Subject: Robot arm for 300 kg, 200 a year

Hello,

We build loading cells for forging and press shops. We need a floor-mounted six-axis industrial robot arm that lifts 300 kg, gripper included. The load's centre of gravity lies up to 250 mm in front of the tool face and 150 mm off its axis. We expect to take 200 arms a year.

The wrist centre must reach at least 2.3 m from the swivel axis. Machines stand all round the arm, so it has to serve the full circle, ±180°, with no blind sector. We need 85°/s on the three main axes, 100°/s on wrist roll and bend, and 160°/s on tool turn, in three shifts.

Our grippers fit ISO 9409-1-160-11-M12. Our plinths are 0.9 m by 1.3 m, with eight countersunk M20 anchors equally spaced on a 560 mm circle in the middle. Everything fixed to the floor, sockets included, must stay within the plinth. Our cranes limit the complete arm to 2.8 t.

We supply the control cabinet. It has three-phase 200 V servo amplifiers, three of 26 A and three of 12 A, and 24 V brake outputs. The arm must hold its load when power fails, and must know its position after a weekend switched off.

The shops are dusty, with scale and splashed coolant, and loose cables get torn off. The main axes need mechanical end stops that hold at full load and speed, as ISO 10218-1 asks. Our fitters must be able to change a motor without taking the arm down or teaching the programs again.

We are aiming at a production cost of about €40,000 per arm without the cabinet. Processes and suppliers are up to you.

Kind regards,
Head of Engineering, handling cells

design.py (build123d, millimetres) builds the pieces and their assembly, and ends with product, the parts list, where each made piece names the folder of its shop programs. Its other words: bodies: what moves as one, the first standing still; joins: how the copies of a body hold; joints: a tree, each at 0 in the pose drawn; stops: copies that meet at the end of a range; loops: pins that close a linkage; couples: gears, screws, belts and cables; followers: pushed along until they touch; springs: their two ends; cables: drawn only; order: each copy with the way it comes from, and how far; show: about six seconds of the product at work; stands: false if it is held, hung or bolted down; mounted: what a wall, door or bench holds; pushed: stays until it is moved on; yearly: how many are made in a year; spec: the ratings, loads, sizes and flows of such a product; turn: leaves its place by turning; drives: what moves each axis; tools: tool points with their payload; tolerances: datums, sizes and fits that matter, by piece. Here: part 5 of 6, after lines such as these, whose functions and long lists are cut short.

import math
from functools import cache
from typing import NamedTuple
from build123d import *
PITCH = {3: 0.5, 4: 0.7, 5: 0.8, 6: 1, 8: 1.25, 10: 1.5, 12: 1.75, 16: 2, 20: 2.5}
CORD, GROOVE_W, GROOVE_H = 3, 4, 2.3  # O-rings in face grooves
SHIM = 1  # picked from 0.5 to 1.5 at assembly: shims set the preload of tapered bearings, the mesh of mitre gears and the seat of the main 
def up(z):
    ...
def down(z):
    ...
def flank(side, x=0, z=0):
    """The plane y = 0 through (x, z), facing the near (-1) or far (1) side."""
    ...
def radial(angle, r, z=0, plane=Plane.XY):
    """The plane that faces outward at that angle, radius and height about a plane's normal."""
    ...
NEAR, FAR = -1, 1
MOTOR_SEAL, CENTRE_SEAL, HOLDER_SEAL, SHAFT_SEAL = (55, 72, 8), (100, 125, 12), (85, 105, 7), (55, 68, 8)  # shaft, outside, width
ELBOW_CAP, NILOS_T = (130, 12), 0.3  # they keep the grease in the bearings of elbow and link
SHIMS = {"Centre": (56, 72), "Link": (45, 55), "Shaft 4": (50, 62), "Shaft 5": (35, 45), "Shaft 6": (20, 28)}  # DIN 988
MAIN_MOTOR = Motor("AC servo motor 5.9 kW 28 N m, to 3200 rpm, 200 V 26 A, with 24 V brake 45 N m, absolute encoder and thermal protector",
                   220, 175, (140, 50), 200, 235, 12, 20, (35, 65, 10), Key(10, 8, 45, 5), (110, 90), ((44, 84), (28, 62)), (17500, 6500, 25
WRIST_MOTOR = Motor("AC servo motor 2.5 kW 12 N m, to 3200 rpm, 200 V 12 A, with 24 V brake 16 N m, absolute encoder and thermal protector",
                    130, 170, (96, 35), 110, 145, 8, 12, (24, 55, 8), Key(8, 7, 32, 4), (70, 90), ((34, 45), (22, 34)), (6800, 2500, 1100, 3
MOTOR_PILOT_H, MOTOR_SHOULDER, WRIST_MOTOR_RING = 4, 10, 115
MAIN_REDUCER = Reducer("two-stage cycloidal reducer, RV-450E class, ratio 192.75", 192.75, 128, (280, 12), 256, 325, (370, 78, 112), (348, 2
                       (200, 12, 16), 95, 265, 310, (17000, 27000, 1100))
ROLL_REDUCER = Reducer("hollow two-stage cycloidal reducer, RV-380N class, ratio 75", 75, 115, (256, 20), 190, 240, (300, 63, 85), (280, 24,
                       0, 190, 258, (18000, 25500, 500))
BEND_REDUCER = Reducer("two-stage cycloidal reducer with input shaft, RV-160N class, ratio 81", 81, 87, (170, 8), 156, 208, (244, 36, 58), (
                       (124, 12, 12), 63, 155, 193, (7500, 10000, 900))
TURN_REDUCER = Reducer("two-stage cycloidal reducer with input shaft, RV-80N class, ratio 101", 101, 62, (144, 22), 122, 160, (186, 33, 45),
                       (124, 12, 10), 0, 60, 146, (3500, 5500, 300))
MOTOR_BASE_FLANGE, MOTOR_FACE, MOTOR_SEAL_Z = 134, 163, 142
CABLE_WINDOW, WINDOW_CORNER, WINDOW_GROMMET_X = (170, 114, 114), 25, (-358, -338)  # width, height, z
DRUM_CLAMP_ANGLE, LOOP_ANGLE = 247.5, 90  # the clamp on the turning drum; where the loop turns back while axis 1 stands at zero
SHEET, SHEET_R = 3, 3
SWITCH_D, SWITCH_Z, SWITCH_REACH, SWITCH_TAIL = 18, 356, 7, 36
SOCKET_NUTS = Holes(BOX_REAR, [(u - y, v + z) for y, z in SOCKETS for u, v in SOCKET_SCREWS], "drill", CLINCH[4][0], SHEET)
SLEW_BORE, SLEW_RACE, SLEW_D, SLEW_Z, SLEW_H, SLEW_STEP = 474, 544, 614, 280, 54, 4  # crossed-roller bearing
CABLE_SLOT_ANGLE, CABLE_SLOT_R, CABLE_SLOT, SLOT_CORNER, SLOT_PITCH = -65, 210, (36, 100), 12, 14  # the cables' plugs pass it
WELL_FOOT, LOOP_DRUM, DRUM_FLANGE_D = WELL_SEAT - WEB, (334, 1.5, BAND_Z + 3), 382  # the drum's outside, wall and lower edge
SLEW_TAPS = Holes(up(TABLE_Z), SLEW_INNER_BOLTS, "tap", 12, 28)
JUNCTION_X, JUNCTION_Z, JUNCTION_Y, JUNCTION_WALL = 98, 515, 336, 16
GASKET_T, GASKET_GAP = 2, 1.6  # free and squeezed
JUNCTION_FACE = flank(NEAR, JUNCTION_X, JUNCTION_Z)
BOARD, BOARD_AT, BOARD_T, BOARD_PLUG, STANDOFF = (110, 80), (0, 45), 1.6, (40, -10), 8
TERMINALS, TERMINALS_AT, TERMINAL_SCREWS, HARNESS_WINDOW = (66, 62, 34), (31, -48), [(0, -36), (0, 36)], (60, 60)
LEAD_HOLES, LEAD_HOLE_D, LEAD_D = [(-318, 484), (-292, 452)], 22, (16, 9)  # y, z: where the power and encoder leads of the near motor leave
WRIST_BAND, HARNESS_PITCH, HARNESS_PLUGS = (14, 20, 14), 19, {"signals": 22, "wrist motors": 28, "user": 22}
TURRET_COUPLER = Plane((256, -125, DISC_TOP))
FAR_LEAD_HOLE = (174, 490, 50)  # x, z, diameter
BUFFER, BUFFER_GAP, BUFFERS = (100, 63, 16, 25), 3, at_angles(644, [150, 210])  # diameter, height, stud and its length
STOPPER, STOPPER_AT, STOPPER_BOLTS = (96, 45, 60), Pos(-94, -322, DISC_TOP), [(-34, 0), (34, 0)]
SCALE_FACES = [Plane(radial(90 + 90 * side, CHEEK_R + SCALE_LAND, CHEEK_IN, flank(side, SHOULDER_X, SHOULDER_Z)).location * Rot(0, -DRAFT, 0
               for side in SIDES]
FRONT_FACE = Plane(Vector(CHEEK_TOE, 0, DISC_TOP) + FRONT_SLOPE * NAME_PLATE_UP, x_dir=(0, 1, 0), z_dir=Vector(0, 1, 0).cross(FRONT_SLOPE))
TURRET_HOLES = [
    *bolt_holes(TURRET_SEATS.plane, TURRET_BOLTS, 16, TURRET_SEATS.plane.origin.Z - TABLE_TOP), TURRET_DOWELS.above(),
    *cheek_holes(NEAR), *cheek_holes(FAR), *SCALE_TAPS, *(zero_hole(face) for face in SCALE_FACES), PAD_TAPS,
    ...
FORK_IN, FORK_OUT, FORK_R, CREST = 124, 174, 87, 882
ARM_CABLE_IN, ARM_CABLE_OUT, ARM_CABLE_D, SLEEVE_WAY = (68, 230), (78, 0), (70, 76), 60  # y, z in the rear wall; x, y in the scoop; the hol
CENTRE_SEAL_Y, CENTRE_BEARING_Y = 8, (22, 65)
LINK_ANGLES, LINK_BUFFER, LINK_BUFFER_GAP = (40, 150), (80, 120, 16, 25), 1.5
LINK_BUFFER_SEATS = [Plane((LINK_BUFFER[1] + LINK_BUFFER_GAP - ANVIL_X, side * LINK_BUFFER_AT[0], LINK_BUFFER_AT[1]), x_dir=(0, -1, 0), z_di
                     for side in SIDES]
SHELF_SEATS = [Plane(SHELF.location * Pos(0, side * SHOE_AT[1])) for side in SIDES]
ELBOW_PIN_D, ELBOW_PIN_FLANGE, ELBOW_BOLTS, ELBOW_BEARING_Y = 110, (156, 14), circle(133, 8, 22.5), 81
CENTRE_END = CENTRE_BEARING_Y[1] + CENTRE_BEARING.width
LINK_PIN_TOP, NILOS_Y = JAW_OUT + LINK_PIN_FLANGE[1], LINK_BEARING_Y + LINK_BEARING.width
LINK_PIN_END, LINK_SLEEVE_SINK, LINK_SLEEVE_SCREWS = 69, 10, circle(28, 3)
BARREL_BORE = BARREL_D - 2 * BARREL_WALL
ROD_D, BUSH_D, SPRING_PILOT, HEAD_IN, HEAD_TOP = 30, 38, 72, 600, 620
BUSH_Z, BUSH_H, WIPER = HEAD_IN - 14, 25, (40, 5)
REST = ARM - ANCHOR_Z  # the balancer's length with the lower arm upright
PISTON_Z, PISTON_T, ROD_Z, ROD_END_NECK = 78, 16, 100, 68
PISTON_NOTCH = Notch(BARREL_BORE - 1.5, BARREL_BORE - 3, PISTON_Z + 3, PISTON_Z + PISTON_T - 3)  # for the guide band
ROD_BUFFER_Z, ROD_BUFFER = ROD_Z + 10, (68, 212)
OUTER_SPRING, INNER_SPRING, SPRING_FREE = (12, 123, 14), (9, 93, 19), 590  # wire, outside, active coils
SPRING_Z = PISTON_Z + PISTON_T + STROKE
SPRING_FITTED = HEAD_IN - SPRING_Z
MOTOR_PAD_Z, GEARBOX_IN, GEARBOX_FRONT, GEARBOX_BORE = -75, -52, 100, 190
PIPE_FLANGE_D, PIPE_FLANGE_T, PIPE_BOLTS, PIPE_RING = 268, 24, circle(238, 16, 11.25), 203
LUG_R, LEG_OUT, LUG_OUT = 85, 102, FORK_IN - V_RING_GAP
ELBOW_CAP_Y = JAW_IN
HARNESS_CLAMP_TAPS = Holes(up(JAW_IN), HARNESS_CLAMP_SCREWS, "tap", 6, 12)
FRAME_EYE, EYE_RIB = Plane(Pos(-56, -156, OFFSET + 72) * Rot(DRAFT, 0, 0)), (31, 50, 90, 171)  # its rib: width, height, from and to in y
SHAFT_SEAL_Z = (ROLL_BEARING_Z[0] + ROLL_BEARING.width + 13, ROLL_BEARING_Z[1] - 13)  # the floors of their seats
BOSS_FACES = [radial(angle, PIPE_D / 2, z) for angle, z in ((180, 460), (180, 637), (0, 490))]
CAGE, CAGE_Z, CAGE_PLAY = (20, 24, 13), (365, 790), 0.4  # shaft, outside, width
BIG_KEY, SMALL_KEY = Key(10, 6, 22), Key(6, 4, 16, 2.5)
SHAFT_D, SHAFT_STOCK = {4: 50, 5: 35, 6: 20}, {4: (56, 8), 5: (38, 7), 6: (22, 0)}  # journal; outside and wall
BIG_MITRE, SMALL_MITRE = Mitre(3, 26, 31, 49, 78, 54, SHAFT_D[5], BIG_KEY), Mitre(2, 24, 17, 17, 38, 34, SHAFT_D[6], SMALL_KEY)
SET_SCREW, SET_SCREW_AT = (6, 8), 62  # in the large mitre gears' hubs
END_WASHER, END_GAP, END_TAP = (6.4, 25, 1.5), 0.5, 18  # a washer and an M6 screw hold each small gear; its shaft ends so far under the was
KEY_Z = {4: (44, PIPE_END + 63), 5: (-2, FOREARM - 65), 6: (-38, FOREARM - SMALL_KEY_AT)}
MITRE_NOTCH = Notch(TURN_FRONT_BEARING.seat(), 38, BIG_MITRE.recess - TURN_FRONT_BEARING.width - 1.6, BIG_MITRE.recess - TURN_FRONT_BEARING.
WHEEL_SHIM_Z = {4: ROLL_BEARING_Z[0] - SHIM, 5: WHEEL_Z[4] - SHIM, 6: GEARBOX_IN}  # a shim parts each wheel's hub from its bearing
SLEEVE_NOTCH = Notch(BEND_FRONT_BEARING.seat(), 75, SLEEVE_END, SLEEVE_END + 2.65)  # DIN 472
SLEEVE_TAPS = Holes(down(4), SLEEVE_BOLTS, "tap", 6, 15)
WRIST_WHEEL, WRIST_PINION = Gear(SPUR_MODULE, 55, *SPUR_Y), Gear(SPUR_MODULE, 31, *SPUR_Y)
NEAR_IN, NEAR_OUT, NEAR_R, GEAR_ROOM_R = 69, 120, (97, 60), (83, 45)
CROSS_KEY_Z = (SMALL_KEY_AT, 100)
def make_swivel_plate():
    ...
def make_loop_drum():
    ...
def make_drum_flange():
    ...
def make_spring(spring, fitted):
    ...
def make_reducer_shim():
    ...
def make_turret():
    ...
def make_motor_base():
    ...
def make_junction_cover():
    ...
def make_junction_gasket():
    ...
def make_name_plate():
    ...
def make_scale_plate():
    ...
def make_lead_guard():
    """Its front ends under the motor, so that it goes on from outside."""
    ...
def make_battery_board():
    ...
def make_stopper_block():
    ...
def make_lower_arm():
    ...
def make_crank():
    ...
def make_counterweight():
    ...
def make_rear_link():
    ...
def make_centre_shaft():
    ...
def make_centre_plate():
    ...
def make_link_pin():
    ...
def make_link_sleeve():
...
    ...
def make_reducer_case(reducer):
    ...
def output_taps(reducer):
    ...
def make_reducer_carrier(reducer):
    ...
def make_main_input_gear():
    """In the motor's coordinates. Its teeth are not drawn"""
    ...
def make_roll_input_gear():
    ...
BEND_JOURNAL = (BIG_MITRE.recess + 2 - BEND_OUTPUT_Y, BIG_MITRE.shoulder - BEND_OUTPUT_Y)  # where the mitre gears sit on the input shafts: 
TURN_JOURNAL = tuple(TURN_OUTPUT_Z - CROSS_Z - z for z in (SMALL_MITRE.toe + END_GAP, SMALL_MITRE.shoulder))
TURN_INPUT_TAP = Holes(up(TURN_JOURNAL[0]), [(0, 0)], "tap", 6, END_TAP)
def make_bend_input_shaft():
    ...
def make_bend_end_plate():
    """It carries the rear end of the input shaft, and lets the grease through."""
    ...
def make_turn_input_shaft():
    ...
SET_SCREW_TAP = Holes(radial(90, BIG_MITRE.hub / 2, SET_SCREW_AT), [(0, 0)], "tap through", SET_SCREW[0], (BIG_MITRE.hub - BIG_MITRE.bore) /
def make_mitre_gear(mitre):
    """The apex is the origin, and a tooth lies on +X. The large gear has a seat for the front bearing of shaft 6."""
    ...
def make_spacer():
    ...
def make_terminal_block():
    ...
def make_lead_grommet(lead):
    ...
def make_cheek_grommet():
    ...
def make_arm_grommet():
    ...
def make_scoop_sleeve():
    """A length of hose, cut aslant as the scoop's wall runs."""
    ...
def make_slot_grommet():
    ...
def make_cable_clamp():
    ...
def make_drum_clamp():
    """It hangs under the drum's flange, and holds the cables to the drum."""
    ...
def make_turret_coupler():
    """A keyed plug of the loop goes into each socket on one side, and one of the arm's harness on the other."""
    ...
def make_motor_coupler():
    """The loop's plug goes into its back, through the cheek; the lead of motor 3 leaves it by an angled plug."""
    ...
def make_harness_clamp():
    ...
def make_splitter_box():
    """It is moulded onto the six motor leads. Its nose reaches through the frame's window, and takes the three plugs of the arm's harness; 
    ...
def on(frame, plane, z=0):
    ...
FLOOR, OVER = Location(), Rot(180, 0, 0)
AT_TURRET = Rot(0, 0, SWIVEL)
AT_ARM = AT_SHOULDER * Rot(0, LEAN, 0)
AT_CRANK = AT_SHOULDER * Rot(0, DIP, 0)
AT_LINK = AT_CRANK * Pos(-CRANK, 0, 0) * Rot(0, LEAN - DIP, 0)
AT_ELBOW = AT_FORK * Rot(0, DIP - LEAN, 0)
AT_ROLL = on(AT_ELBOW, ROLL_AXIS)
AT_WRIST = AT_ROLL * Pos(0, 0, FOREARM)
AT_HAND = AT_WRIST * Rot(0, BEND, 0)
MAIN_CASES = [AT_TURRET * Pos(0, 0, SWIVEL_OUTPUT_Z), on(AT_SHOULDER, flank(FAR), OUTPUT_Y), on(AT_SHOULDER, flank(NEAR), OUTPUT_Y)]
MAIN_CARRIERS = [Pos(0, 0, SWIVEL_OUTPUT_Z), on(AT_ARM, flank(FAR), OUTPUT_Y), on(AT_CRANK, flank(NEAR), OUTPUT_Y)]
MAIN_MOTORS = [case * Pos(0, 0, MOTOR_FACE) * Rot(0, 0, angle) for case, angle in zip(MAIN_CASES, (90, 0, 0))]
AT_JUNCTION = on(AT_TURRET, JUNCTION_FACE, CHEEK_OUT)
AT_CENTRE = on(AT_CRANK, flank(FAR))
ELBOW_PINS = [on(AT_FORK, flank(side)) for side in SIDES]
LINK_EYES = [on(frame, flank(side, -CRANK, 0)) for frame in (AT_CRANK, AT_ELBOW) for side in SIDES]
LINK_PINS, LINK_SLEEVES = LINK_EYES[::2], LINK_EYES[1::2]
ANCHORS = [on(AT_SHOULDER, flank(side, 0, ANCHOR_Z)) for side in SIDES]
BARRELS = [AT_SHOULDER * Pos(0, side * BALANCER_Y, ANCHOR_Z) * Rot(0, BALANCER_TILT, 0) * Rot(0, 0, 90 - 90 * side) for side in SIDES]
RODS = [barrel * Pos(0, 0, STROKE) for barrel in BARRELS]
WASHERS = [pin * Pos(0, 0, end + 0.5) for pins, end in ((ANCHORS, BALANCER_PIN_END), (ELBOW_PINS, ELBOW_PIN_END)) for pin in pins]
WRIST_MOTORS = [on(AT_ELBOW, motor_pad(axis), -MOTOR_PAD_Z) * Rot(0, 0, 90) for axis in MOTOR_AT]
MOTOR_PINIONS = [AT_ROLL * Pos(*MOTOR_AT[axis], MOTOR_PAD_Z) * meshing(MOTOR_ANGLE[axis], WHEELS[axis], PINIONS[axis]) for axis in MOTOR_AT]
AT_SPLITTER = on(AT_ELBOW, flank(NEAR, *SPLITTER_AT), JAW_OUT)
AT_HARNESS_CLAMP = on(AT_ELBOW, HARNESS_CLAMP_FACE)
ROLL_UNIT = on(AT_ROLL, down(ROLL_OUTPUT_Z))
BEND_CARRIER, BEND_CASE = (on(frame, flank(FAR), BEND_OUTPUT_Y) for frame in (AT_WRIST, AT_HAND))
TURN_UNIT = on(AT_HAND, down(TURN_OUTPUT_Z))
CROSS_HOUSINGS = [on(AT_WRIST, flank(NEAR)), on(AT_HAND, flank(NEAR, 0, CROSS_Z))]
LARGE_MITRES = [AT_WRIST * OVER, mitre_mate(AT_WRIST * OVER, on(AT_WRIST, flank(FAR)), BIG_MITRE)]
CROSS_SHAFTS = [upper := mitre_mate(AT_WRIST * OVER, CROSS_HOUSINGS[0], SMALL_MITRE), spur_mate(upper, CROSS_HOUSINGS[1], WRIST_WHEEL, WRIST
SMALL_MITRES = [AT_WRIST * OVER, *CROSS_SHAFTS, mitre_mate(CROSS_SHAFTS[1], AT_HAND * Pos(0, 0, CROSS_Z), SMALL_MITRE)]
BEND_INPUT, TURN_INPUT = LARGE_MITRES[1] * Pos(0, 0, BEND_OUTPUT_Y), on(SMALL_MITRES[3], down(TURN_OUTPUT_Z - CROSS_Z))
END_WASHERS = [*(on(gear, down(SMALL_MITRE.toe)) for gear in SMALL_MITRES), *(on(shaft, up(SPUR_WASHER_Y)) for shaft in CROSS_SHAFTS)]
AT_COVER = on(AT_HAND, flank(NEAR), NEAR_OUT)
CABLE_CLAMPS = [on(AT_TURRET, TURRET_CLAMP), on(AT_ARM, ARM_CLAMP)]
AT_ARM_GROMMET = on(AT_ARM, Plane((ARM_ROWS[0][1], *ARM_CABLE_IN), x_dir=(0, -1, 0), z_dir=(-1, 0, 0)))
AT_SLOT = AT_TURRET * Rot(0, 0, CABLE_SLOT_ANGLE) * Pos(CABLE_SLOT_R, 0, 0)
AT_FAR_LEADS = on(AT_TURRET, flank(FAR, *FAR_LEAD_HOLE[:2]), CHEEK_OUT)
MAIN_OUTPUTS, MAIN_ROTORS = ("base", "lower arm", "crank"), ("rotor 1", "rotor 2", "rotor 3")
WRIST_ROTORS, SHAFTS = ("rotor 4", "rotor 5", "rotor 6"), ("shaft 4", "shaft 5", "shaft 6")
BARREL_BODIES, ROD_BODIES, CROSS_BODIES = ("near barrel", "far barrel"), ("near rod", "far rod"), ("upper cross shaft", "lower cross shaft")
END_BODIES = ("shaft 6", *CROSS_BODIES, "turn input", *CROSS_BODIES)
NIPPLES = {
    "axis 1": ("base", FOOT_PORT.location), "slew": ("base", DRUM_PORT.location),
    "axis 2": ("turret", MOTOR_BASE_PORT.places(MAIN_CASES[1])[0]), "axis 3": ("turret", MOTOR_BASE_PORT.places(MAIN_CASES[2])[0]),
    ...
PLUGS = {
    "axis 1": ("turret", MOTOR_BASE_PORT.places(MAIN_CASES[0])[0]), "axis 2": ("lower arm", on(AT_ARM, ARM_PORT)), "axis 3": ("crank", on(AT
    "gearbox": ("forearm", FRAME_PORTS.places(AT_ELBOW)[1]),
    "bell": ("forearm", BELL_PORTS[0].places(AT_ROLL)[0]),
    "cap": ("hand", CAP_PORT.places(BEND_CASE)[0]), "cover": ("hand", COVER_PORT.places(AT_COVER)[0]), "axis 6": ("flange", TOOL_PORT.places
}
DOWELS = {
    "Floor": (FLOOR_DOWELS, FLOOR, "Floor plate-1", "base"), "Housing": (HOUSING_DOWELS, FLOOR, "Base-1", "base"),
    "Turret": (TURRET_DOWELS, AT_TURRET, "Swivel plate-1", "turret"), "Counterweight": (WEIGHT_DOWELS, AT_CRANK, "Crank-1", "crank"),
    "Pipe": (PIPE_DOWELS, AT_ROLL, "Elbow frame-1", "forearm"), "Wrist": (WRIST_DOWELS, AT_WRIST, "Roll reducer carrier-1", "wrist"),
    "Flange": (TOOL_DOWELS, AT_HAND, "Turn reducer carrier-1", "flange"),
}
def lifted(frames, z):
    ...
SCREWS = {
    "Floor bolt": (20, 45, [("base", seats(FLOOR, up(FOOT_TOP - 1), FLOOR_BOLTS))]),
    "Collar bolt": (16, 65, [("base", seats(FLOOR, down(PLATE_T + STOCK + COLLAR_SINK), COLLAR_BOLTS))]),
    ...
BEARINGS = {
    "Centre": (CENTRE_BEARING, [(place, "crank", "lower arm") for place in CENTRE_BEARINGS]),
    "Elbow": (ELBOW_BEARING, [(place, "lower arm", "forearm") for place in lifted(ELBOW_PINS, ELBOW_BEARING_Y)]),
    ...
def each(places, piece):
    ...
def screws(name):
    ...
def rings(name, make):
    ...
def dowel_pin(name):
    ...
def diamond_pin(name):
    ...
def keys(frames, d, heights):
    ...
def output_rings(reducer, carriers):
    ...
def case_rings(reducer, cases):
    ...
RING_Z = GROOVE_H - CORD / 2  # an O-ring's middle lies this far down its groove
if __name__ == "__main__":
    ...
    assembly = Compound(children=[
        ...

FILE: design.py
        AT_TURRET * make_swivel_plate(),  # Swivel plate-1
        AT_TURRET * make_loop_drum(),  # Loop drum-1
        AT_TURRET * Pos(0, 0, WELL_FOOT - SHEET) * make_drum_flange(),  # Drum flange-1
        *screws("Drum screw, thread lock"),  # Drum screw, thread lock
        AT_TURRET * Rot(0, 0, DRUM_CLAMP_ANGLE) * make_drum_clamp(),  # Drum clamp-1
        *screws("Drum clamp screw, thread lock"),  # Drum clamp screw, thread lock
        *screws("Inner race bolt"),  # Inner race bolt
        diamond_pin("Turret"),  # Turret diamond pin-1
        AT_TURRET * make_turret(),  # Turret-1
        *screws("Turret bolt"),  # Turret bolt
        AT_TURRET * STOPPER_AT * make_stopper_block(),  # Stopper block-1
        *each([*BUFFER_TAPS.places(AT_TURRET), *(on(AT_ARM, seat) for seat in SHELF_SEATS)], make_buffer(BUFFER)),  # Buffer
        *each(CABLE_CLAMPS, make_cable_clamp()),  # Cable clamp
        *screws("Cable clamp screw"),  # Cable clamp screw
        *screws("Stopper bolt"),  # Stopper bolt
        on(AT_TURRET, FRONT_FACE) * make_name_plate(),  # Name plate-1
        *screws("Name plate screw, thread lock"),  # Name plate screw, thread lock
        *each([on(AT_TURRET, face) for face in SCALE_FACES], make_scale_plate()),  # Scale plate
        *screws("Scale screw, thread lock"),  # Scale screw, thread lock
        AT_JUNCTION * Pos(*TERMINALS_AT) * make_terminal_block(),  # Terminal block-1
        *screws("Terminal screw"),  # Terminal screw
        *each(BOARD_TAPS.places(AT_TURRET), make_spacer()),  # Board spacer
        AT_JUNCTION * Pos(*BOARD_AT, STANDOFF) * make_battery_board(),  # Battery board-1
        *screws("Board screw"),  # Board screw
        on(AT_TURRET, JUNCTION_FACE, JUNCTION_Y) * make_junction_gasket(),  # Junction gasket-1

        on(AT_TURRET, JUNCTION_FACE, JUNCTION_Y + GASKET_GAP) * make_junction_cover(),  # Junction cover-1
        *screws("Junction screw"),  # Junction screw
        LEAD_ENTRIES.places(AT_TURRET)[0] * make_lead_grommet(LEAD_D[0]),  # Power lead grommet-1
        POWER_ENTRY.places(AT_TURRET)[0] * make_motor_coupler(),  # Motor coupler-1
        on(AT_TURRET, TURRET_COUPLER) * make_turret_coupler(),  # Turret coupler-1
        *screws("Coupler screw"),  # Coupler screw
        LEAD_ENTRIES.places(AT_TURRET)[1] * make_lead_grommet(LEAD_D[1]),  # Encoder lead grommet-1
        AT_FAR_LEADS * make_cheek_grommet(),  # Cheek grommet-1
        AT_TURRET * make_lead_guard(),  # Lead guard-1
        *screws("Lead guard screw"),  # Lead guard screw
        AT_SLOT * make_slot_grommet(),  # Slot grommet-1

        *each(lifted(MAIN_CASES, MAIN_REDUCER.flange[1] - SHIM), make_reducer_shim()),  # Reducer shim
        *each(MAIN_CASES, make_reducer_case(MAIN_REDUCER)),  # Main reducer case
        *each(MAIN_CARRIERS, make_reducer_carrier(MAIN_REDUCER)),  # Main reducer carrier
        *each(MAIN_MOTORS, make_main_input_gear()),  # Main input gear
        *output_rings(MAIN_REDUCER, MAIN_CARRIERS),  # Main output O-ring
        *case_rings(MAIN_REDUCER, MAIN_CASES),  # Main case O-ring
        *screws("Main carrier bolt"),  # Main carrier bolt
        *each(MAIN_CASES, make_motor_base()),  # Motor base
        *screws("Main case bolt"),  # Main case bolt
        *each([on(case, down(MOTOR_SEAL_Z + MOTOR_SEAL[2])) for case in MAIN_CASES], make_oil_seal(*MOTOR_SEAL)),  # Motor seal
        *each([place for _, place in NIPPLES.values()], make_grease_nipple()),  # Grease nipple
        *each([place for _, place in PLUGS.values()], make_plug()),  # Grease plug
        *each(MAIN_MOTORS, make_motor_frame(MAIN_MOTOR)),  # Main motor stator
        *each(MAIN_MOTORS, make_motor_rotor(MAIN_MOTOR)),  # Main motor rotor
        *each(MAIN_MOTORS, make_motor_brake(MAIN_MOTOR)),  # Main motor brake
        *each(MAIN_MOTORS, make_motor_encoder(MAIN_MOTOR)),  # Main motor encoder
        *screws("Input gear screw, thread lock"),  # Input gear screw, thread lock
        *screws("Main motor bolt"),  # Main motor bolt

        AT_ARM * make_lower_arm(),  # Lower arm-1
        *each([on(AT_ARM, seat) for seat in LINK_BUFFER_SEATS], make_buffer(LINK_BUFFER)),  # Link buffer
        AT_ARM_GROMMET * make_arm_grommet(),  # Arm grommet-1
        AT_ARM * make_scoop_sleeve(),  # Scoop sleeve-1
        AT_CRANK * make_crank(),  # Crank-1
        *rings("Centre", make_inner_ring),  # Centre inner ring
        *rings("Centre", make_outer_ring),  # Centre outer ring
        on(AT_ARM, flank(FAR), CENTRE_SEAL_Y) * make_oil_seal(*CENTRE_SEAL),  # Centre seal-1
        AT_CENTRE * make_centre_shaft(),  # Centre shaft-1
        *screws("Centre shaft bolt"),  # Centre shaft bolt
        AT_CENTRE * Pos(0, 0, CENTRE_END - SHIM) * make_shim("Centre"),  # Centre shim-1
        AT_CENTRE * Pos(0, 0, CENTRE_END) * make_centre_plate(),  # Centre plate-1
        *screws("Centre plate bolt"),  # Centre plate bolt
        dowel_pin("Counterweight"),  # Counterweight dowel-1
        diamond_pin("Counterweight"),  # Counterweight diamond pin-1
        AT_CRANK * make_counterweight(),  # Counterweight-1
        *screws("Counterweight bolt"),  # Counterweight bolt
        AT_LINK * make_rear_link(),  # Rear link-1
        *rings("Link", make_inner_ring),  # Link inner ring
        *rings("Link", make_outer_ring),  # Link outer ring
        *each(lifted(LINK_EYES, NILOS_Y), make_nilos_ring()),  # Nilos ring
        *each(LINK_PINS, make_link_pin()),  # Link pin
        *each(LINK_SLEEVES, make_link_sleeve()),  # Link sleeve
        *each(lifted(LINK_SLEEVES, LINK_PIN_END), make_shim("Link")),  # Link shim
        *screws("Link sleeve screw, thread lock"),  # Link sleeve screw, thread lock
        *screws("Link pin bolt"),  # Link pin bolt
        *each(lifted(ELBOW_PINS, ELBOW_CAP_Y), make_elbow_cap()),  # Elbow cap
        *each(lifted(ELBOW_PINS, FORK_OUT), make_elbow_shim()),  # Elbow shim
        *rings("Elbow", make_inner_ring),  # Elbow inner ring
        *rings("Elbow", make_outer_ring),  # Elbow outer ring
        *each(ELBOW_PINS, make_seal_ring()),  # Seal ring
        *each(lifted(ELBOW_PINS, LUG_OUT), make_v_ring()),  # V-ring
        *each(ELBOW_PINS, make_elbow_pin()),  # Elbow pin
        *screws("Elbow pin bolt"),  # Elbow pin bolt

        *each(ANCHORS, make_balancer_pin()),  # Balancer pin
        *rings("Foot", make_inner_ring),  # Foot inner ring
        *rings("Foot", make_outer_ring),  # Foot outer ring
        *each(BARRELS, make_balancer_foot()),  # Balancer foot
        *screws("Balancer foot bolt"),  # Balancer foot bolt
        *each(BARRELS, make_balancer_flange()),  # Balancer flange
        *each(BARRELS, make_balancer_tube()),  # Balancer tube
        *each(BARRELS, make_balancer_head()),  # Balancer head
        *each(lifted(BARRELS, BUSH_Z), make_rod_bush()),  # Rod bush
        *each(lifted(BARRELS, HEAD_TOP - WIPER[1]), make_wiper()),  # Wiper
        *each(lifted(BARRELS, SPRING_Z), make_spring(OUTER_SPRING, SPRING_FITTED)),  # Balancer spring
        *each(lifted(BARRELS, SPRING_Z), make_spring(INNER_SPRING, SPRING_FITTED)),  # Balancer inner spring
        *each(RODS, make_balancer_piston()),  # Balancer piston
        *each(lifted(RODS, PISTON_NOTCH.start + 0.1), make_guide_band()),  # Guide band
        *each(lifted(RODS, ROD_BUFFER_Z), make_rod_buffer()),  # Rod buffer
        *screws("Piston bolt, thread lock"),  # Piston bolt, thread lock
        *each(RODS, make_balancer_rod()),  # Balancer rod
        *each(lifted(RODS, REST - ROD_END_NECK + 18), make_stud(16, 45)),  # Rod stud, thread lock
        *each(lifted(RODS, REST), make_rod_end()),  # Rod end
        *rings("Rod", make_inner_ring),  # Rod inner ring
        *rings("Rod", make_outer_ring),  # Rod outer ring
        *each(WASHERS, make_pivot_washer()),  # Pivot washer
        *screws("Pivot screw, thread lock"),  # Pivot screw, thread lock
        *each(BARRELS, make_rod_guard()),  # Rod guard
        *screws("Guard screw"),  # Guard screw

        AT_ELBOW * make_elbow_frame(),  # Elbow frame-1
        on(AT_ELBOW, FRAME_EYE) * make_eyebolt(10, 45, 17),  # Frame eyebolt-1
        AT_SPLITTER * make_splitter_box(),  # Splitter box-1
        *screws("Splitter screw"),  # Splitter screw
        AT_HARNESS_CLAMP * make_harness_clamp(),  # Harness clamp-1
        *screws("Harness clamp screw"),  # Harness clamp screw
        *each(WRIST_MOTORS, make_motor_frame(WRIST_MOTOR)),  # Wrist motor stator
        *each([pinion * OVER for pinion in MOTOR_PINIONS], make_motor_rotor(WRIST_MOTOR)),  # Wrist motor rotor
        *each(WRIST_MOTORS, make_motor_brake(WRIST_MOTOR)),  # Wrist motor brake
        *each(WRIST_MOTORS, make_motor_encoder(WRIST_MOTOR)),  # Wrist motor encoder
        *each(lifted(WRIST_MOTORS, RING_Z), make_o_ring(WRIST_MOTOR_RING)),  # Wrist motor O-ring
        *screws("Wrist motor bolt"),  # Wrist motor bolt
        MOTOR_PINIONS[0] * make_motor_pinion(4),  # Roll pinion-1
        MOTOR_PINIONS[1] * make_motor_pinion(5),  # Bend pinion-1
        MOTOR_PINIONS[2] * make_motor_pinion(6),  # Turn pinion-1
        *screws("Pinion screw, thread lock"),  # Pinion screw, thread lock
        AT_ROLL * make_shaft_wheel(4),  # Roll wheel-1
        AT_ROLL * make_shaft_wheel(5),  # Bend wheel-1
        AT_ROLL * make_shaft_wheel(6),  # Turn wheel-1
        AT_ROLL * make_drive_shaft(4),  # Roll shaft-1
        AT_ROLL * make_drive_shaft(5),  # Bend shaft-1
        AT_ROLL * make_drive_shaft(6),  # Turn shaft-1
        *each([AT_ROLL * Pos(0, 0, z + CAGE_PLAY / 2) for z in CAGE_Z], make_needle_cage()),  # Needle cage
        *each([place for axis in (4, 5) for place in keys([AT_ROLL], SHAFT_D[axis], KEY_Z[axis])] + keys([BEND_INPUT], 35, [sum(BEND_JOURNAL) / 2]),
              make_key(BIG_KEY)),  # Large key
        *each(keys([AT_ROLL], SHAFT_D[6], KEY_Z[6]) + keys(CROSS_SHAFTS, SHAFT_D[6], CROSS_KEY_Z) + keys([TURN_INPUT], 20, [sum(TURN_JOURNAL) / 2]),
              make_key(SMALL_KEY)),  # Small key
        AT_ROLL * Pos(0, 0, WHEEL_SHIM_Z[4]) * make_shim("Shaft 4"),  # Shaft 4 shim-1
        *each([AT_ROLL * Pos(0, 0, WHEEL_SHIM_Z[5]), *lifted(LARGE_MITRES, BIG_MITRE.shoulder - SHIM)], make_shim("Shaft 5")),  # Shaft 5 shim
        *each([AT_ROLL * Pos(0, 0, WHEEL_SHIM_Z[6]), *lifted(SMALL_MITRES, SMALL_MITRE.shoulder - SHIM)], make_shim("Shaft 6")),  # Shaft 6 shim
        SMALL_MITRES[0] * Pos(0, 0, SMALL_MITRE.shoulder) * make_support_washer(),  # Support washer-1
        AT_ROLL * Pos(0, 0, SLEEVE_NOTCH.start) * make_circlip(SLEEVE_NOTCH, 64, 2.5),  # Sleeve circlip-1
        LARGE_MITRES[0] * Pos(0, 0, MITRE_NOTCH.end - 1.5) * make_circlip(MITRE_NOTCH, 33.4, 1.5),  # Snap ring-1
        *each([on(AT_ROLL, down(SHAFT_SEAL_Z[0])), on(AT_ROLL, up(SHAFT_SEAL_Z[1]))], make_oil_seal(*SHAFT_SEAL)),  # Shaft seal
        *rings("Shaft 4", make_inner_ring),  # Shaft 4 inner ring
        *rings("Shaft 4", make_outer_ring),  # Shaft 4 outer ring
        *rings("Shaft 5 rear", make_inner_ring),  # Shaft 5 rear inner ring
        *rings("Shaft 5 rear", make_outer_ring),  # Shaft 5 rear outer ring
        *rings("Shaft 5 front", make_inner_ring),  # Shaft 5 front inner ring
        *rings("Shaft 5 front", make_outer_ring),  # Shaft 5 front outer ring
        *rings("Shaft 6 rear", make_inner_ring),  # Shaft 6 rear inner ring
        *rings("Shaft 6 rear", make_outer_ring),  # Shaft 6 rear outer ring
        *rings("Shaft 6 front", make_inner_ring),  # Shaft 6 front inner ring
        *rings("Shaft 6 front", make_outer_ring),  # Shaft 6 front outer ring
        AT_ROLL * Pos(0, 0, GEARBOX_FRONT - RING_Z) * make_o_ring(PIPE_RING),  # Pipe O-ring-1
        diamond_pin("Pipe"),  # Pipe diamond pin-1
        AT_ROLL * make_pipe_flange(),  # Pipe flange-1
        *screws("Pipe bolt"),  # Pipe bolt
        AT_ROLL * make_forearm_pipe(),  # Forearm pipe-1
        *each([on(AT_ROLL, face) for face in BOSS_FACES], make_pipe_boss()),  # Pipe boss
        AT_ROLL * make_pipe_bell(),  # Pipe bell-1
        AT_ROLL * make_roll_input_gear(),  # Roll input gear-1
        ROLL_UNIT * make_reducer_case(ROLL_REDUCER),  # Roll reducer case-1
        ROLL_UNIT * make_reducer_carrier(ROLL_REDUCER),  # Roll reducer carrier-1
        *screws("Roll case bolt"),  # Roll case bolt
        *output_rings(ROLL_REDUCER, [ROLL_UNIT]),  # Roll output O-ring
        *case_rings(ROLL_REDUCER, [ROLL_UNIT]),  # Roll case O-ring

        AT_ROLL * make_pinion_sleeve(),  # Pinion sleeve-1
        *screws("Sleeve screw"),  # Sleeve screw
        diamond_pin("Wrist"),  # Wrist diamond pin-1
        AT_WRIST * make_wrist_body(),  # Wrist body-1
        *screws("Wrist bolt"),  # Wrist bolt
        *each(LARGE_MITRES, make_mitre_gear(BIG_MITRE)),  # Large mitre gear
        *each([on(gear, radial(90, BIG_MITRE.bore / 2 + SET_SCREW[1], SET_SCREW_AT)) for gear in LARGE_MITRES], make_set_screw()),  # Set screw, thread lock
        *each(SMALL_MITRES, make_mitre_gear(SMALL_MITRE)),  # Small mitre gear
        *each(END_WASHERS, make_end_washer()),  # End washer
        *screws("End screw, thread lock"),  # End screw, thread lock
        BEND_CARRIER * make_reducer_carrier(BEND_REDUCER),  # Bend reducer carrier-1
        BEND_CASE * make_reducer_case(BEND_REDUCER),  # Bend reducer case-1
        BEND_INPUT * make_bend_input_shaft(),  # Bend input shaft-1
        *output_rings(BEND_REDUCER, [BEND_CARRIER]),  # Bend output O-ring
        *case_rings(BEND_REDUCER, [BEND_CASE]),  # Bend case O-ring
        *screws("Bend carrier bolt"),  # Bend carrier bolt
        AT_HAND * make_wrist_holder(),  # Wrist holder-1
        BEND_CASE * make_bend_end_plate(),  # Bend reducer end plate-1
        BEND_CASE * make_wrist_cap(),  # Wrist cap-1
        *screws("Cap bolt"),  # Cap bolt
        CROSS_HOUSINGS[0] * make_bearing_housing(),  # Bearing housing-1
        CROSS_HOUSINGS[1] * make_lower_housing(),  # Lower housing-1
        *screws("Lower housing screw"),  # Lower housing screw
        *screws("Bearing housing screw"),  # Bearing housing screw
        *rings("Cross", make_inner_ring),  # Cross inner ring
        *rings("Cross", make_outer_ring),  # Cross outer ring
        *each(CROSS_SHAFTS, make_cross_shaft()),  # Cross shaft
        CROSS_HOUSINGS[0] * Pos(0, 0, NEAR_IN + 0.5) * make_oil_seal(*HOLDER_SEAL),  # Holder seal-1
        *rings("Holder", make_inner_ring),  # Holder inner ring
        *rings("Holder", make_outer_ring),  # Holder outer ring
        CROSS_SHAFTS[0] * make_wrist_gear(WRIST_WHEEL),  # Wrist wheel-1
        CROSS_SHAFTS[1] * make_wrist_gear(WRIST_PINION),  # Wrist pinion-1
        AT_COVER * make_wrist_cover(),  # Wrist cover-1
        *screws("Cover screw"),  # Cover screw
        TURN_UNIT * make_reducer_case(TURN_REDUCER),  # Turn reducer case-1
        TURN_UNIT * make_reducer_carrier(TURN_REDUCER),  # Turn reducer carrier-1
        TURN_INPUT * make_turn_input_shaft(),  # Turn input shaft-1
        *output_rings(TURN_REDUCER, [TURN_UNIT]),  # Turn output O-ring
        *case_rings(TURN_REDUCER, [TURN_UNIT]),  # Turn case O-ring
        *screws("Turn case bolt"),  # Turn case bolt
        diamond_pin("Flange"),  # Flange diamond pin-1
        AT_HAND * make_tool_flange(),  # Tool flange-1
        *screws("Flange bolt"),  # Flange bolt
    ])


# ================================================================ the product
ORANGE, BROWN, MOTOR_BLACK, EARTH_GREEN = "#f07a22 paint", "#a5624e paint", "#12161f paint", "#9ab61e plastic"
IRON, DUCTILE, ALLOY, GEAR_STEEL, WELDABLE = "cast iron", "ductile iron", "alloy steel 42CrMo4", "case-hardening steel 16MnCr5", "structural steel S355"
MADE = {
    "Floor plate": ("mild steel S235", BROWN), "Base": (IRON, BROWN), "Collar shaft": ("steel C45", "steel"), "Swivel housing": (IRON, ORANGE),
    "Connector box": ("steel DC01", BROWN), "Box lid": ("steel DC01", BROWN), "Swivel plate": (DUCTILE, ORANGE), "Stop slider": (ALLOY, "blackened steel"),
    "Turret": (DUCTILE, ORANGE), "Stopper block": ("steel C45", ORANGE), "Name plate": ("stainless steel 304", "stainless steel"),
    "Battery board": ("FR4", "green plastic"), "Junction cover": ("steel DC01", "#f1e6d2 paint"), "Motor base": (IRON, ORANGE),
    "Lower arm": (DUCTILE, ORANGE), "Crank": (DUCTILE, ORANGE), "Centre shaft": (ALLOY, "steel"), "Centre plate": ("steel C45", "steel"),
    "Counterweight": ("cast steel", ORANGE), "Rear link": (DUCTILE, ORANGE), "Link pin": (ALLOY, ORANGE), "Elbow pin": (ALLOY, "blackened steel"),
    "Balancer pin": (ALLOY, "steel"), "Balancer foot": (DUCTILE, ORANGE), "Balancer flange": (WELDABLE, ORANGE), "Balancer tube": (WELDABLE, ORANGE),
    "Balancer head": (WELDABLE, ORANGE), "Balancer spring": ("spring steel", "steel"),
    "Balancer piston": (IRON, "steel"), "Balancer rod": ("steel C45", "chrome"), "Rod end": ("steel C45", "blackened steel"),
    "Pivot washer": ("steel C45", ORANGE), "Rod guard": ("steel DC01", ORANGE), "Elbow frame": (DUCTILE, ORANGE),
    "Roll pinion": (GEAR_STEEL, "steel"), "Bend pinion": (GEAR_STEEL, "steel"), "Turn pinion": (GEAR_STEEL, "steel"),
    "Roll wheel": (GEAR_STEEL, "steel"), "Bend wheel": (GEAR_STEEL, "steel"), "Turn wheel": (GEAR_STEEL, "steel"),
    "Roll shaft": (ALLOY, "steel"), "Bend shaft": (ALLOY, "steel"), "Turn shaft": (ALLOY, "steel"), "Seal ring": ("steel C45", "blackened steel"),
    "Pipe flange": (WELDABLE, ORANGE), "Forearm pipe": (WELDABLE, ORANGE), "Pipe boss": (WELDABLE, ORANGE), "Pipe bell": (WELDABLE, ORANGE),
    "Pinion sleeve": ("steel C45", "steel"), "Wrist body": (DUCTILE, ORANGE), "Wrist holder": (DUCTILE, ORANGE), "Wrist cap": ("aluminium 6061-T6", ORANGE),
    "Bearing housing": ("steel C45", "steel"), "Cross shaft": (ALLOY, "steel"), "Wrist wheel": (GEAR_STEEL, "steel"), "Wrist pinion": (GEAR_STEEL, "steel"),
    "Wrist cover": ("aluminium 6061-T6", ORANGE), "Tool flange": ("steel C45", "blackened steel"), "Balancer inner spring": ("spring steel", "steel"),
    "Stop plate": (WELDABLE, BROWN), "Stop target": ("steel C45", "blackened steel"), "Reducer shim": ("stainless steel 304", "stainless steel"),
    "Crush tube": (WELDABLE, BROWN), "Stop spring": ("spring steel", "steel"), "Drum liner": ("PP", "white plastic"),
    "Junction gasket": ("rubber EPDM", "black rubber"), "Lower housing": ("steel C45", "steel"), "Link sleeve": (ALLOY, ORANGE),
    "Elbow shim": ("stainless steel 304", "stainless steel"), "Loop drum": ("steel DC01", "zinc steel"), "Drum flange": ("steel DC01", "zinc steel"),
    "Scale plate": ("stainless steel 304", "stainless steel"), "Lead guard": ("steel DC01", ORANGE),
}
PAINTED_SCREWS = ("Housing bolt", "Turret bolt", "Stopper bolt", "Main case bolt", "Counterweight bolt", "Link pin bolt", "Link sleeve screw, thread lock",
                  "Pivot screw, thread lock", "Balancer foot bolt", "Guard screw", "Pipe bolt", "Roll case bolt", "Wrist bolt", "Cap bolt", "Cover screw")


def bought(name, finish, grams, material="steel", holes=(), **more):
    threads = [thread for hole in holes for thread in hole.threads()]
    return {"bought": name, "finish": finish, "material": material, "grams": grams, **({"threads": threads} if threads else {}), **more}


def thread(d, start, end, pitch=None, male=True):
    return [{"male": male, "d": d, "pitch": pitch or PITCH[d], "from": [0, 0, start], "to": [0, 0, end]}]


def motor_pieces(name, motor):
    parts = (("stator", MOTOR_BLACK, ()), ("rotor", "steel", [shaft_tap(motor)]), ("brake", "steel", ()), ("encoder", MOTOR_BLACK, ()))
    return {f"{name} motor {part}": bought(motor.name, finish, grams, holes=holes) for (part, finish, holes), grams in zip(parts, motor.grams)}


def reducer_pieces(name, reducer, input_name, finish="steel", holes=(), input_holes=()):
    case, carrier, gear = reducer.grams
    return {f"{name} reducer case": bought(reducer.name, finish, case), f"{name} reducer carrier": bought(reducer.name, finish, carrier, holes=holes),
            f"{name} input {input_name}": bought(reducer.name, "steel", gear, holes=input_holes),
            f"{name} output O-ring": o_ring(reducer.output_ring), f"{name} case O-ring": o_ring(reducer.case_ring)}


def mitre_gear(mitre, grams, holes=()):
    return bought(f"case-hardened straight mitre gear, module {mitre.module}, {mitre.teeth} teeth, finished bore {mitre.bore}", "steel", grams, holes=holes)


def buffer(sizes, grams):
    return bought("polyurethane buffer {} x {} with steel foot and stud M{}".format(*sizes), "#e8c9a0 plastic", grams, "polyurethane rubber",
                  threads=thread(sizes[2], 0, -sizes[3]))


def socket(amperes, grams):
    return bought(f"keyed bulkhead socket, size 24 B, 500 V {amperes} A, with gasket, earthed rear shell and cable glands, IP65", "grey paint", grams, "aluminium")


def o_ring(bore):
    return {"bought": f"ORING {bore}x{CORD}"}


def oil_seal(sizes, grams):
    return bought("oil seal NBR {} x {} x {}".format(*sizes), "black rubber", grams, "rubber NBR")


SLEW = f"crossed-roller bearing {SLEW_BORE} x {SLEW_D} x {SLEW_H + SLEW_STEP}, sealed"
SWITCH = f"inductive safety switch M{SWITCH_D}, two channels, 24 V, with nut"
PIECES = {
    **{name: {"folder": name.lower().replace(" ", "_"), "material": material, "finish": finish} for name, (material, finish) in MADE.items()},
    **{name: {"bought": f"ISO4762 M{size}x{length}", "finish": ORANGE if name in PAINTED_SCREWS else "blackened steel"}
       for name, (size, length, _) in SCREWS.items()},
    **{f"{name} {ring} ring": bought(bearing.name, "steel", round(bearing.grams / 2)) for name, (bearing, _) in BEARINGS.items()
       for ring in ("inner", "outer")},
    **motor_pieces("Main", MAIN_MOTOR), **motor_pieces("Wrist", WRIST_MOTOR),
    **reducer_pieces("Main", MAIN_REDUCER, "gear"), **reducer_pieces("Roll", ROLL_REDUCER, "gear", ORANGE, [output_taps(ROLL_REDUCER), SLEEVE_TAPS]),
    **reducer_pieces("Bend", BEND_REDUCER, "shaft", "blackened steel"),
    **reducer_pieces("Turn", TURN_REDUCER, "shaft", holes=[output_taps(TURN_REDUCER)], input_holes=[TURN_INPUT_TAP]),
    "Bend reducer end plate": bought(BEND_REDUCER.name, "steel", 550, "aluminium"),
    "Slew outer ring": bought(SLEW, "steel", 22000), "Slew inner ring": bought(SLEW, "steel", 25000, holes=[SLEW_TAPS]),
    "Large mitre gear": mitre_gear(BIG_MITRE, 620, [SET_SCREW_TAP]), "Small mitre gear": mitre_gear(SMALL_MITRE, 130),
    "Large key": bought("parallel key DIN 6885 {} x {} x {}".format(*BIG_KEY), "steel", 10),
    "Small key": bought("parallel key DIN 6885 {} x {} x {}".format(*SMALL_KEY), "steel", 2.4),
    "Set screw, thread lock": {"bought": "ISO4026 M{}x{}".format(*SET_SCREW)},
    "End washer": bought("washer {} x {} x {}".format(*END_WASHER), "steel", 5), "Support washer": bought("support washer DIN 988 S 20 x 28 x 2", "steel", 5),
    "Sleeve circlip": bought("circlip DIN 472 72 x 2.5", "blackened steel", 17, "spring steel", flexible=True),
    "Snap ring": bought("snap ring SB 37", "blackened steel", 3, "spring steel", flexible=True),
    **{f"{name} dowel": {"bought": f"ISO2338 {pins.d}x{pins.length}"} for name, (pins, *_) in DOWELS.items() if pins.points[1:]},
    **{f"{name} diamond pin": bought(f"hardened diamond locating pin {pins.d} x {pins.length}", "steel", round(0.0052 * pins.d**2 * pins.length))
       for name, (pins, *_) in DOWELS.items()},
    "Pipe O-ring": o_ring(PIPE_RING), "Wrist motor O-ring": o_ring(WRIST_MOTOR_RING),
    **{f"{name} shim": bought(f"shim washer DIN 988 {bore} x {outside} x {SHIM}", "steel", round(0.0062 * SHIM * (outside**2 - bore**2)))
       for name, (bore, outside) in SHIMS.items()},
    "Elbow cap": bought("sealing cap NBR {} x {}".format(*ELBOW_CAP), "black rubber", 110, "rubber NBR"),
    "Needle cage": bought("needle roller cage K {} x {} x {}, slit polyamide cage that springs open".format(*CAGE), "steel", 9, "PA6", flexible=True),
    "Nilos ring": bought("Nilos ring 32011 XAV", "zinc steel", 10),
    "Motor seal": oil_seal(MOTOR_SEAL, 30), "Centre seal": oil_seal(CENTRE_SEAL, 90), "Holder seal": oil_seal(HOLDER_SEAL, 50),
    "Shaft seal": oil_seal(SHAFT_SEAL, 20), "V-ring": bought(f"V-ring NBR V-{ELBOW_PIN_D}A", "black rubber", 28, "rubber NBR"),
    "Rod bush": bought(f"oil-free bush, bronze with graphite plugs, {ROD_D} x {BUSH_D} x {BUSH_H}", "bronze", 85, "bronze"),
    "Wiper": bought("rod wiper NBR {} x {} x {}".format(ROD_D, *WIPER), "black rubber", 5, "rubber NBR"),
    "Guide band": bought(f"split piston guide band, PTFE with bronze, 1.5 thick, for a bore of {BARREL_BORE}", "brown plastic", 17, "PTFE", flexible=True),
    "Rod buffer": bought("hollow polyurethane buffer, 60 Shore D, {} x {} for a rod of {}".format(*ROD_BUFFER, ROD_D), "#e8c9a0 plastic", 740, "polyurethane rubber"),
    "Eyebolt": bought("eyebolt DIN 580 M20", BROWN, 450, threads=thread(20, 0, -30)),
    "Frame eyebolt": bought("eyebolt DIN 580 M10", "blackened steel", 110, threads=thread(10, 0, -17)),
    "Grease nipple": bought("grease nipple DIN 71412 M10 x 1.5", "zinc steel", 8, threads=thread(10, 0, -8)),
    "Grease plug": bought("socket plug M10 x 1.5, coated with thread sealant", "zinc steel", 4, threads=thread(10, -1, -9)),
    "Socket nut": {"bought": "CLINCH M4"}, "Lid nut": {"bought": "CLINCH M6"},
    "Buffer": buffer(BUFFER, 620), "Link buffer": buffer(LINK_BUFFER, 850),
    "Earth lug": bought("toothed earth lug M6 for 6 mm2", "tin", 3, "brass"),
    "Rod stud, thread lock": {"bought": "ROD M16x45"},

    "Power socket": socket(70, 900), "Socket": socket(40, 650),
    "Overtravel switch": bought(SWITCH, "nickel", 60, "brass", threads=thread(SWITCH_D, 0, SWITCH_REACH, 1)),
    "Switch nut": bought(SWITCH, "nickel", 8, "brass", threads=thread(SWITCH_D, 0, 4, 1, False)),
    "Terminal block": bought("moulded signal distributor with five keyed plugs and an earth pole, 60 V 4 A, IP67", "grey plastic", 260, "PA6"),
    "Grommet": bought("grommet for a hole of 10", "black rubber", 1, "rubber NBR"),
    **{f"{name} lead grommet": bought(f"push-in grommet for a hole of {LEAD_HOLE_D} and a cable of {d}", "black rubber", 5, "rubber NBR")
       for name, d in zip(("Power", "Encoder"), LEAD_D)},
    "Cheek grommet": bought(f"push-in grommet for a hole of {FAR_LEAD_HOLE[2]}", "black rubber", 25, "rubber NBR"),
    "Arm grommet": bought(f"push-in grommet for a hole of {ARM_CABLE_D[0]}", "black rubber", 45, "rubber NBR"),
    "Scoop sleeve": bought(f"rubber hose {SLEEVE_WAY} x {ARM_CABLE_D[1]}, cut to length", "black rubber", 95, "rubber NBR"),
    "Slot grommet": bought("split cable transit {} x {} for six flat cables".format(*CABLE_SLOT), "black rubber", 480, "rubber NBR"),
    "Window grommet": bought("split cable transit {} x {} for six flat cables".format(*CABLE_WINDOW), "black rubber", 460, "rubber NBR"),
    "Loop clamp": bought("split cable clamp block with foot, for six flat cables", "black plastic", 45, "PA6"),
    "Drum clamp": bought("cable clamp comb with foot, for six flat cables", "black plastic", 45, "PA6"),
    "Turret coupler": bought("bulkhead coupler with two pairs of keyed plugs, 500 V 30 A and 60 V 4 A, IP67", "grey plastic", 420, "PA6"),
    "Motor coupler": bought("bulkhead coupler with gasket and two keyed plugs, 500 V 30 A, peak 75 A, IP67", "grey plastic", 150, "PA6"),
    "Cable clamp": bought("split cable clamp block for cables of {}, {} and {}".format(*WRIST_BAND), "black plastic", 110, "PA6"),
    "Harness clamp": bought("split cable clamp block for cables of {}, {} and {}, with M6 inserts".format(*WRIST_BAND), "black plastic", 70, "PA6", [HARNESS_CLAMP_TAPS]),
    "Board spacer": bought("spacer 3.2 x 6 x 8", "white plastic", 0.2, "PA6"),
    "Splitter box": bought("harness splitter with moulded-on motor leads, three keyed plugs and a user socket, 500 V 40 A, IP67", "#17303f plastic", 560, "PA6"),
}


def copies(name, *numbers):
    return [f"{name}-{n}" for n in numbers]


def copy(n, *names):
    return [f"{name}-{n}" for name in names]


def screw_set(name, k=0):
    sets = SCREWS[name][2]
    first = sum(len(places) for _, places in sets[:k])
    return copies(name, *range(first + 1, first + len(sets[k][1]) + 1))


def motor_housing(name, n):
    return copy(n, *(f"{name} motor {part}" for part in ("stator", "brake", "encoder")))


def dowel_set(name):
    return copy(1, f"{name} dowel", f"{name} diamond pin")[-len(DOWELS[name][0].points):]


LEAD_GROMMETS, SPRINGS = copy(1, "Power lead grommet", "Encoder lead grommet"), ("Balancer spring", "Balancer inner spring")
SOCKET_NUT_COPIES, LID_NUT_COPIES = copies("Socket nut", *range(1, len(SOCKET_NUTS.points) + 1)), copies("Lid nut", 1, 2, 3, 4)
SOCKET_COPIES = ["Power socket-1", *copies("Socket", 1, 2, 3)]
BODIES = {
    "base": [*copy(1, "Floor plate", "Base", "Drum liner", "Window grommet", "Collar shaft", "Swivel housing", "Slew outer ring", "Connector box", "Box lid",
                   "Overtravel switch", "Switch nut", "Grommet", "Main reducer carrier", "Main output O-ring", "Loop clamp", "Earth lug", "Stop plate"),
             *copies("Eyebolt", 1, 2, 3, 4), *copies("Crush tube", 1, 2), *copies("Stop spring", 1, 2), *SOCKET_COPIES, *SOCKET_NUT_COPIES, *LID_NUT_COPIES],
    "stop slider": copy(1, "Stop slider", "Stop target"),
    "turret": [*copy(1, "Slew inner ring", "Swivel plate", "Turret", "Stopper block", "Cable clamp", "Name plate", "Terminal block", "Battery board",
                     "Junction gasket", "Junction cover", "Cheek grommet", "Slot grommet", "Loop drum", "Drum flange", "Drum clamp", "Turret coupler", "Motor coupler",
                     "Lead guard"),
               *(name for n in (1, 2, 3)
                 for name in copy(n, "Reducer shim", "Main reducer case", "Main case O-ring", "Motor base", "Motor seal") + motor_housing("Main", n)),
               "Earth lug-2", *LEAD_GROMMETS, *copies("Board spacer", 1, 2, 3, 4),
               *(name for n in (1, 2) for name in copy(n, "Buffer", "Balancer pin", "Pivot washer", "Scale plate"))],
    **{body: copy(n, "Main motor rotor", "Main input gear") for n, body in enumerate(MAIN_ROTORS, 1)},
    "lower arm": [*copy(1, "Lower arm", "Centre seal", "Arm grommet", "Scoop sleeve"), *copy(2, "Main reducer carrier", "Main output O-ring", "Cable clamp"),
                  *(name for n in (1, 2) for name in copy(n, "Elbow pin", "V-ring", "Elbow shim")), *copies("Pivot washer", 3, 4), *copies("Link buffer", 1, 2),
                  *copies("Buffer", 3, 4)],
    "crank": [*copy(1, "Crank", "Centre shaft", "Centre shim", "Centre plate", "Counterweight", "Link shim"), *copy(3, "Main reducer carrier", "Main output O-ring"),
              *copy(1, "Link pin", "Link sleeve"), *copies("Nilos ring", 1, 2)],
    "link": ["Rear link-1"],
    **{body: copy(n, "Balancer foot", "Balancer flange", "Balancer tube", "Balancer head", "Rod bush", "Wiper", *SPRINGS, "Rod guard")
       for n, body in enumerate(BARREL_BODIES, 1)},
    **{body: copy(n, "Balancer piston", "Guide band", "Rod buffer", "Balancer rod", "Rod stud, thread lock", "Rod end")
       for n, body in enumerate(ROD_BODIES, 1)},
    "forearm": [*copy(1, "Elbow frame", "Frame eyebolt", "Splitter box", "Harness clamp", "Pipe O-ring", "Pipe flange", "Forearm pipe", "Pipe bell",
                      "Roll reducer case", "Roll case O-ring"),
                *copy(2, "Link pin", "Link sleeve", "Link shim"), "Earth lug-3", *copies("Nilos ring", 3, 4),
                *(name for n in (1, 2) for name in copy(n, "Elbow cap", "Seal ring", "Shaft seal")),
                *(name for n in (1, 2, 3) for name in copy(n, "Pipe boss", "Wrist motor O-ring") + motor_housing("Wrist", n))],
    **{body: [f"Wrist motor rotor-{n}", f"{name} pinion-1"] for n, (body, name) in enumerate(zip(WRIST_ROTORS, ("Roll", "Bend", "Turn")), 1)},
    "shaft 4": [*copy(1, "Roll wheel", "Roll shaft", "Roll input gear", "Shaft 4 shim"), *copies("Large key", 1, 2)],
    "shaft 5": [*copy(1, "Bend wheel", "Bend shaft", "Large mitre gear", "Set screw, thread lock", "Snap ring"), *copies("Shaft 5 shim", 1, 2),
                *copies("Large key", 3, 4)],
    "shaft 6": [*copy(1, "Turn wheel", "Turn shaft", "Support washer", "Small mitre gear"), *copies("Shaft 6 shim", 1, 2), *copies("Small key", 1, 2),
                *copies("Needle cage", 1, 2)],
    "wrist": copy(1, "Roll reducer carrier", "Roll output O-ring", "Pinion sleeve", "Sleeve circlip", "Wrist body", "Bend reducer carrier", "Bend output O-ring",
                  "Bearing housing"),
    "bend input": ["Bend input shaft-1", "Large mitre gear-2", "Set screw, thread lock-2", "Shaft 5 shim-3", "Large key-5"],
    "hand": copy(1, "Wrist holder", "Bend reducer case", "Bend reducer end plate", "Bend case O-ring", "Wrist cap", "Holder seal", "Lower housing", "Wrist cover",
                 "Turn reducer case", "Turn case O-ring"),
    "upper cross shaft": ["Cross shaft-1", "Small mitre gear-2", "Shaft 6 shim-3", "Wrist wheel-1", *copies("Small key", 3, 4)],
    "lower cross shaft": ["Cross shaft-2", "Small mitre gear-3", "Shaft 6 shim-4", "Wrist pinion-1", *copies("Small key", 5, 6)],
    "turn input": ["Turn input shaft-1", "Small mitre gear-4", "Shaft 6 shim-5", "Small key-7"],
    "flange": copy(1, "Turn reducer carrier", "Turn output O-ring", "Tool flange"),
}
for name, bodies in (("Grease nipple", [body for body, _ in NIPPLES.values()]), ("Grease plug", [body for body, _ in PLUGS.values()]), ("End washer", END_BODIES)):
    for n, body in enumerate(bodies, 1):
        BODIES[body].append(f"{name}-{n}")
for name, (*_, body) in DOWELS.items():
    BODIES[body] += dowel_set(name)
for name, (*_, sets) in SCREWS.items():
    for k, (body, _) in enumerate(sets):
        BODIES[body] += screw_set(name, k)
for name, (_, fitted) in BEARINGS.items():
    for n, (_, inner, outer) in enumerate(fitted, 1):
        BODIES[inner].append(f"{name} inner ring-{n}")
        BODIES[outer].append(f"{name} outer ring-{n}")

JOINS = [
    *([f"{a}-{n}", f"Balancer tube-{n}", "weld"] for n in (1, 2) for a in ("Balancer flange", "Balancer head")),
    *([name, "Forearm pipe-1", "weld"] for name in ["Pipe flange-1", "Pipe bell-1", *copies("Pipe boss", 1, 2, 3)]),
    ["Loop drum-1", "Drum flange-1", "weld"],
    *([name, "Stop plate-1", "weld"] for name in copies("Crush tube", 1, 2)),
    *([*pair, "press"] for pair in [
        *((pin, seat) for name, (_, _, seat, _) in DOWELS.items() for pin in dowel_set(name)),
        *(copy(n, "Motor seal", "Motor base") for n in (1, 2, 3)), ("Holder seal-1", "Wrist holder-1"),
        ("Shaft seal-1", "Pipe flange-1"), ("Shaft seal-2", "Pipe bell-1"), ("Window grommet-1", "Base-1"), ("Slot grommet-1", "Swivel plate-1"),
        *((grommet, "Turret-1") for grommet in [*LEAD_GROMMETS, "Cheek grommet-1"]),
        *((name, "Lower arm-1") for name in copy(1, "Centre seal", "Arm grommet", "Scoop sleeve")),
        *((name, "Elbow frame-1") for n in (1, 2) for name in copy(n, "Elbow cap", "Elbow outer ring", "Seal ring")),
        *((nut, "Connector box-1") for nut in SOCKET_NUT_COPIES), *((nut, "Box lid-1") for nut in LID_NUT_COPIES),
        *((f"Balancer pin-{n}", "Turret-1") for n in (1, 2)), *(copy(n, name, "Balancer head") for n in (1, 2) for name in ("Rod bush", "Wiper")),
        *(copy(n, "Rod buffer", "Balancer rod") for n in (1, 2)),
        *((f"Foot outer ring-{n}", f"Balancer foot-{(n + 1) // 2}") for n in (1, 2, 3, 4)), *(copy(n, "Rod outer ring", "Rod end") for n in (1, 2)),
        *((f"Centre outer ring-{n}", "Lower arm-1") for n in (1, 2)),
        *(copy(n, "Elbow inner ring", "Elbow pin") for n in (1, 2)), *((f"Link outer ring-{n}", "Rear link-1") for n in (1, 2, 3, 4)),
        *((f"Link inner ring-{2 * n - 1}", f"Link pin-{n}") for n in (1, 2)),
        *(copy(1, f"{name} wheel", f"{name} shaft") for name in ("Roll", "Bend", "Turn")), ("Roll input gear-1", "Roll shaft-1"),
        ("Shaft 4 outer ring-1", "Pipe flange-1"), ("Shaft 4 outer ring-2", "Pipe bell-1"), *((f"Shaft 4 inner ring-{n}", "Roll shaft-1") for n in (1, 2)),
        ("Shaft 5 rear inner ring-1", "Bend shaft-1"), ("Shaft 5 front outer ring-1", "Pinion sleeve-1"), ("Shaft 5 front inner ring-1", "Bend shaft-1"),
        ("Shaft 6 rear inner ring-1", "Turn shaft-1"), ("Shaft 6 front outer ring-1", "Large mitre gear-1"), ("Shaft 6 front inner ring-1", "Turn shaft-1"),
        ("Large mitre gear-1", "Bend shaft-1"), ("Large mitre gear-2", "Bend input shaft-1"), ("Small mitre gear-1", "Turn shaft-1"),
        ("Small mitre gear-2", "Cross shaft-1"), ("Small mitre gear-3", "Cross shaft-2"), ("Small mitre gear-4", "Turn input shaft-1"),
        ("Wrist wheel-1", "Cross shaft-1"), ("Wrist pinion-1", "Cross shaft-2"),
        *((f"Cross inner ring-{n}", f"Cross shaft-{(n + 1) // 2}") for n in (1, 2, 3, 4)),
        *((f"Cross outer ring-{n}", "Bearing housing-1" if n < 3 else "Lower housing-1") for n in (1, 2, 3, 4)),
        ("Holder inner ring-1", "Bearing housing-1"), ("Holder outer ring-1", "Wrist holder-1"),
    ]),
]


# ---------------------------------------------------------------- motion
def point(frame, at=(0, 0, 0)):
    return [round(c, 3) for c in (frame * Pos(*at)).position]


def way(frame, along=(0, 0, 1)):
    return [round(c, 6) for c in ((frame * Pos(*along)).position - frame.position).normalized()]


ACROSS = (0, 1, 0)


def hinge(name, holder, moves, frame, along=(0, 0, 1), **more):
    return {"name": name, "type": "hinge", "on": holder, "moves": moves, "at": point(frame), "axis": way(frame, along), **more}


def span(low, high, posed):
    return [low - posed, high - posed]


# Axes 2 and 3 are listed with the ends that each reaches against the turret. As on every parallel-link robot, neither has its whole range while the other stands:
# the controller also keeps the angle between lower arm and crank, 90 + lean - dip, within LINK_ANGLES, and the link buffers stand just beyond.
SWIVEL_RANGE, LEAN_RANGE, ROLL_RANGE, BEND_RANGE = 180, 75, 360, 120
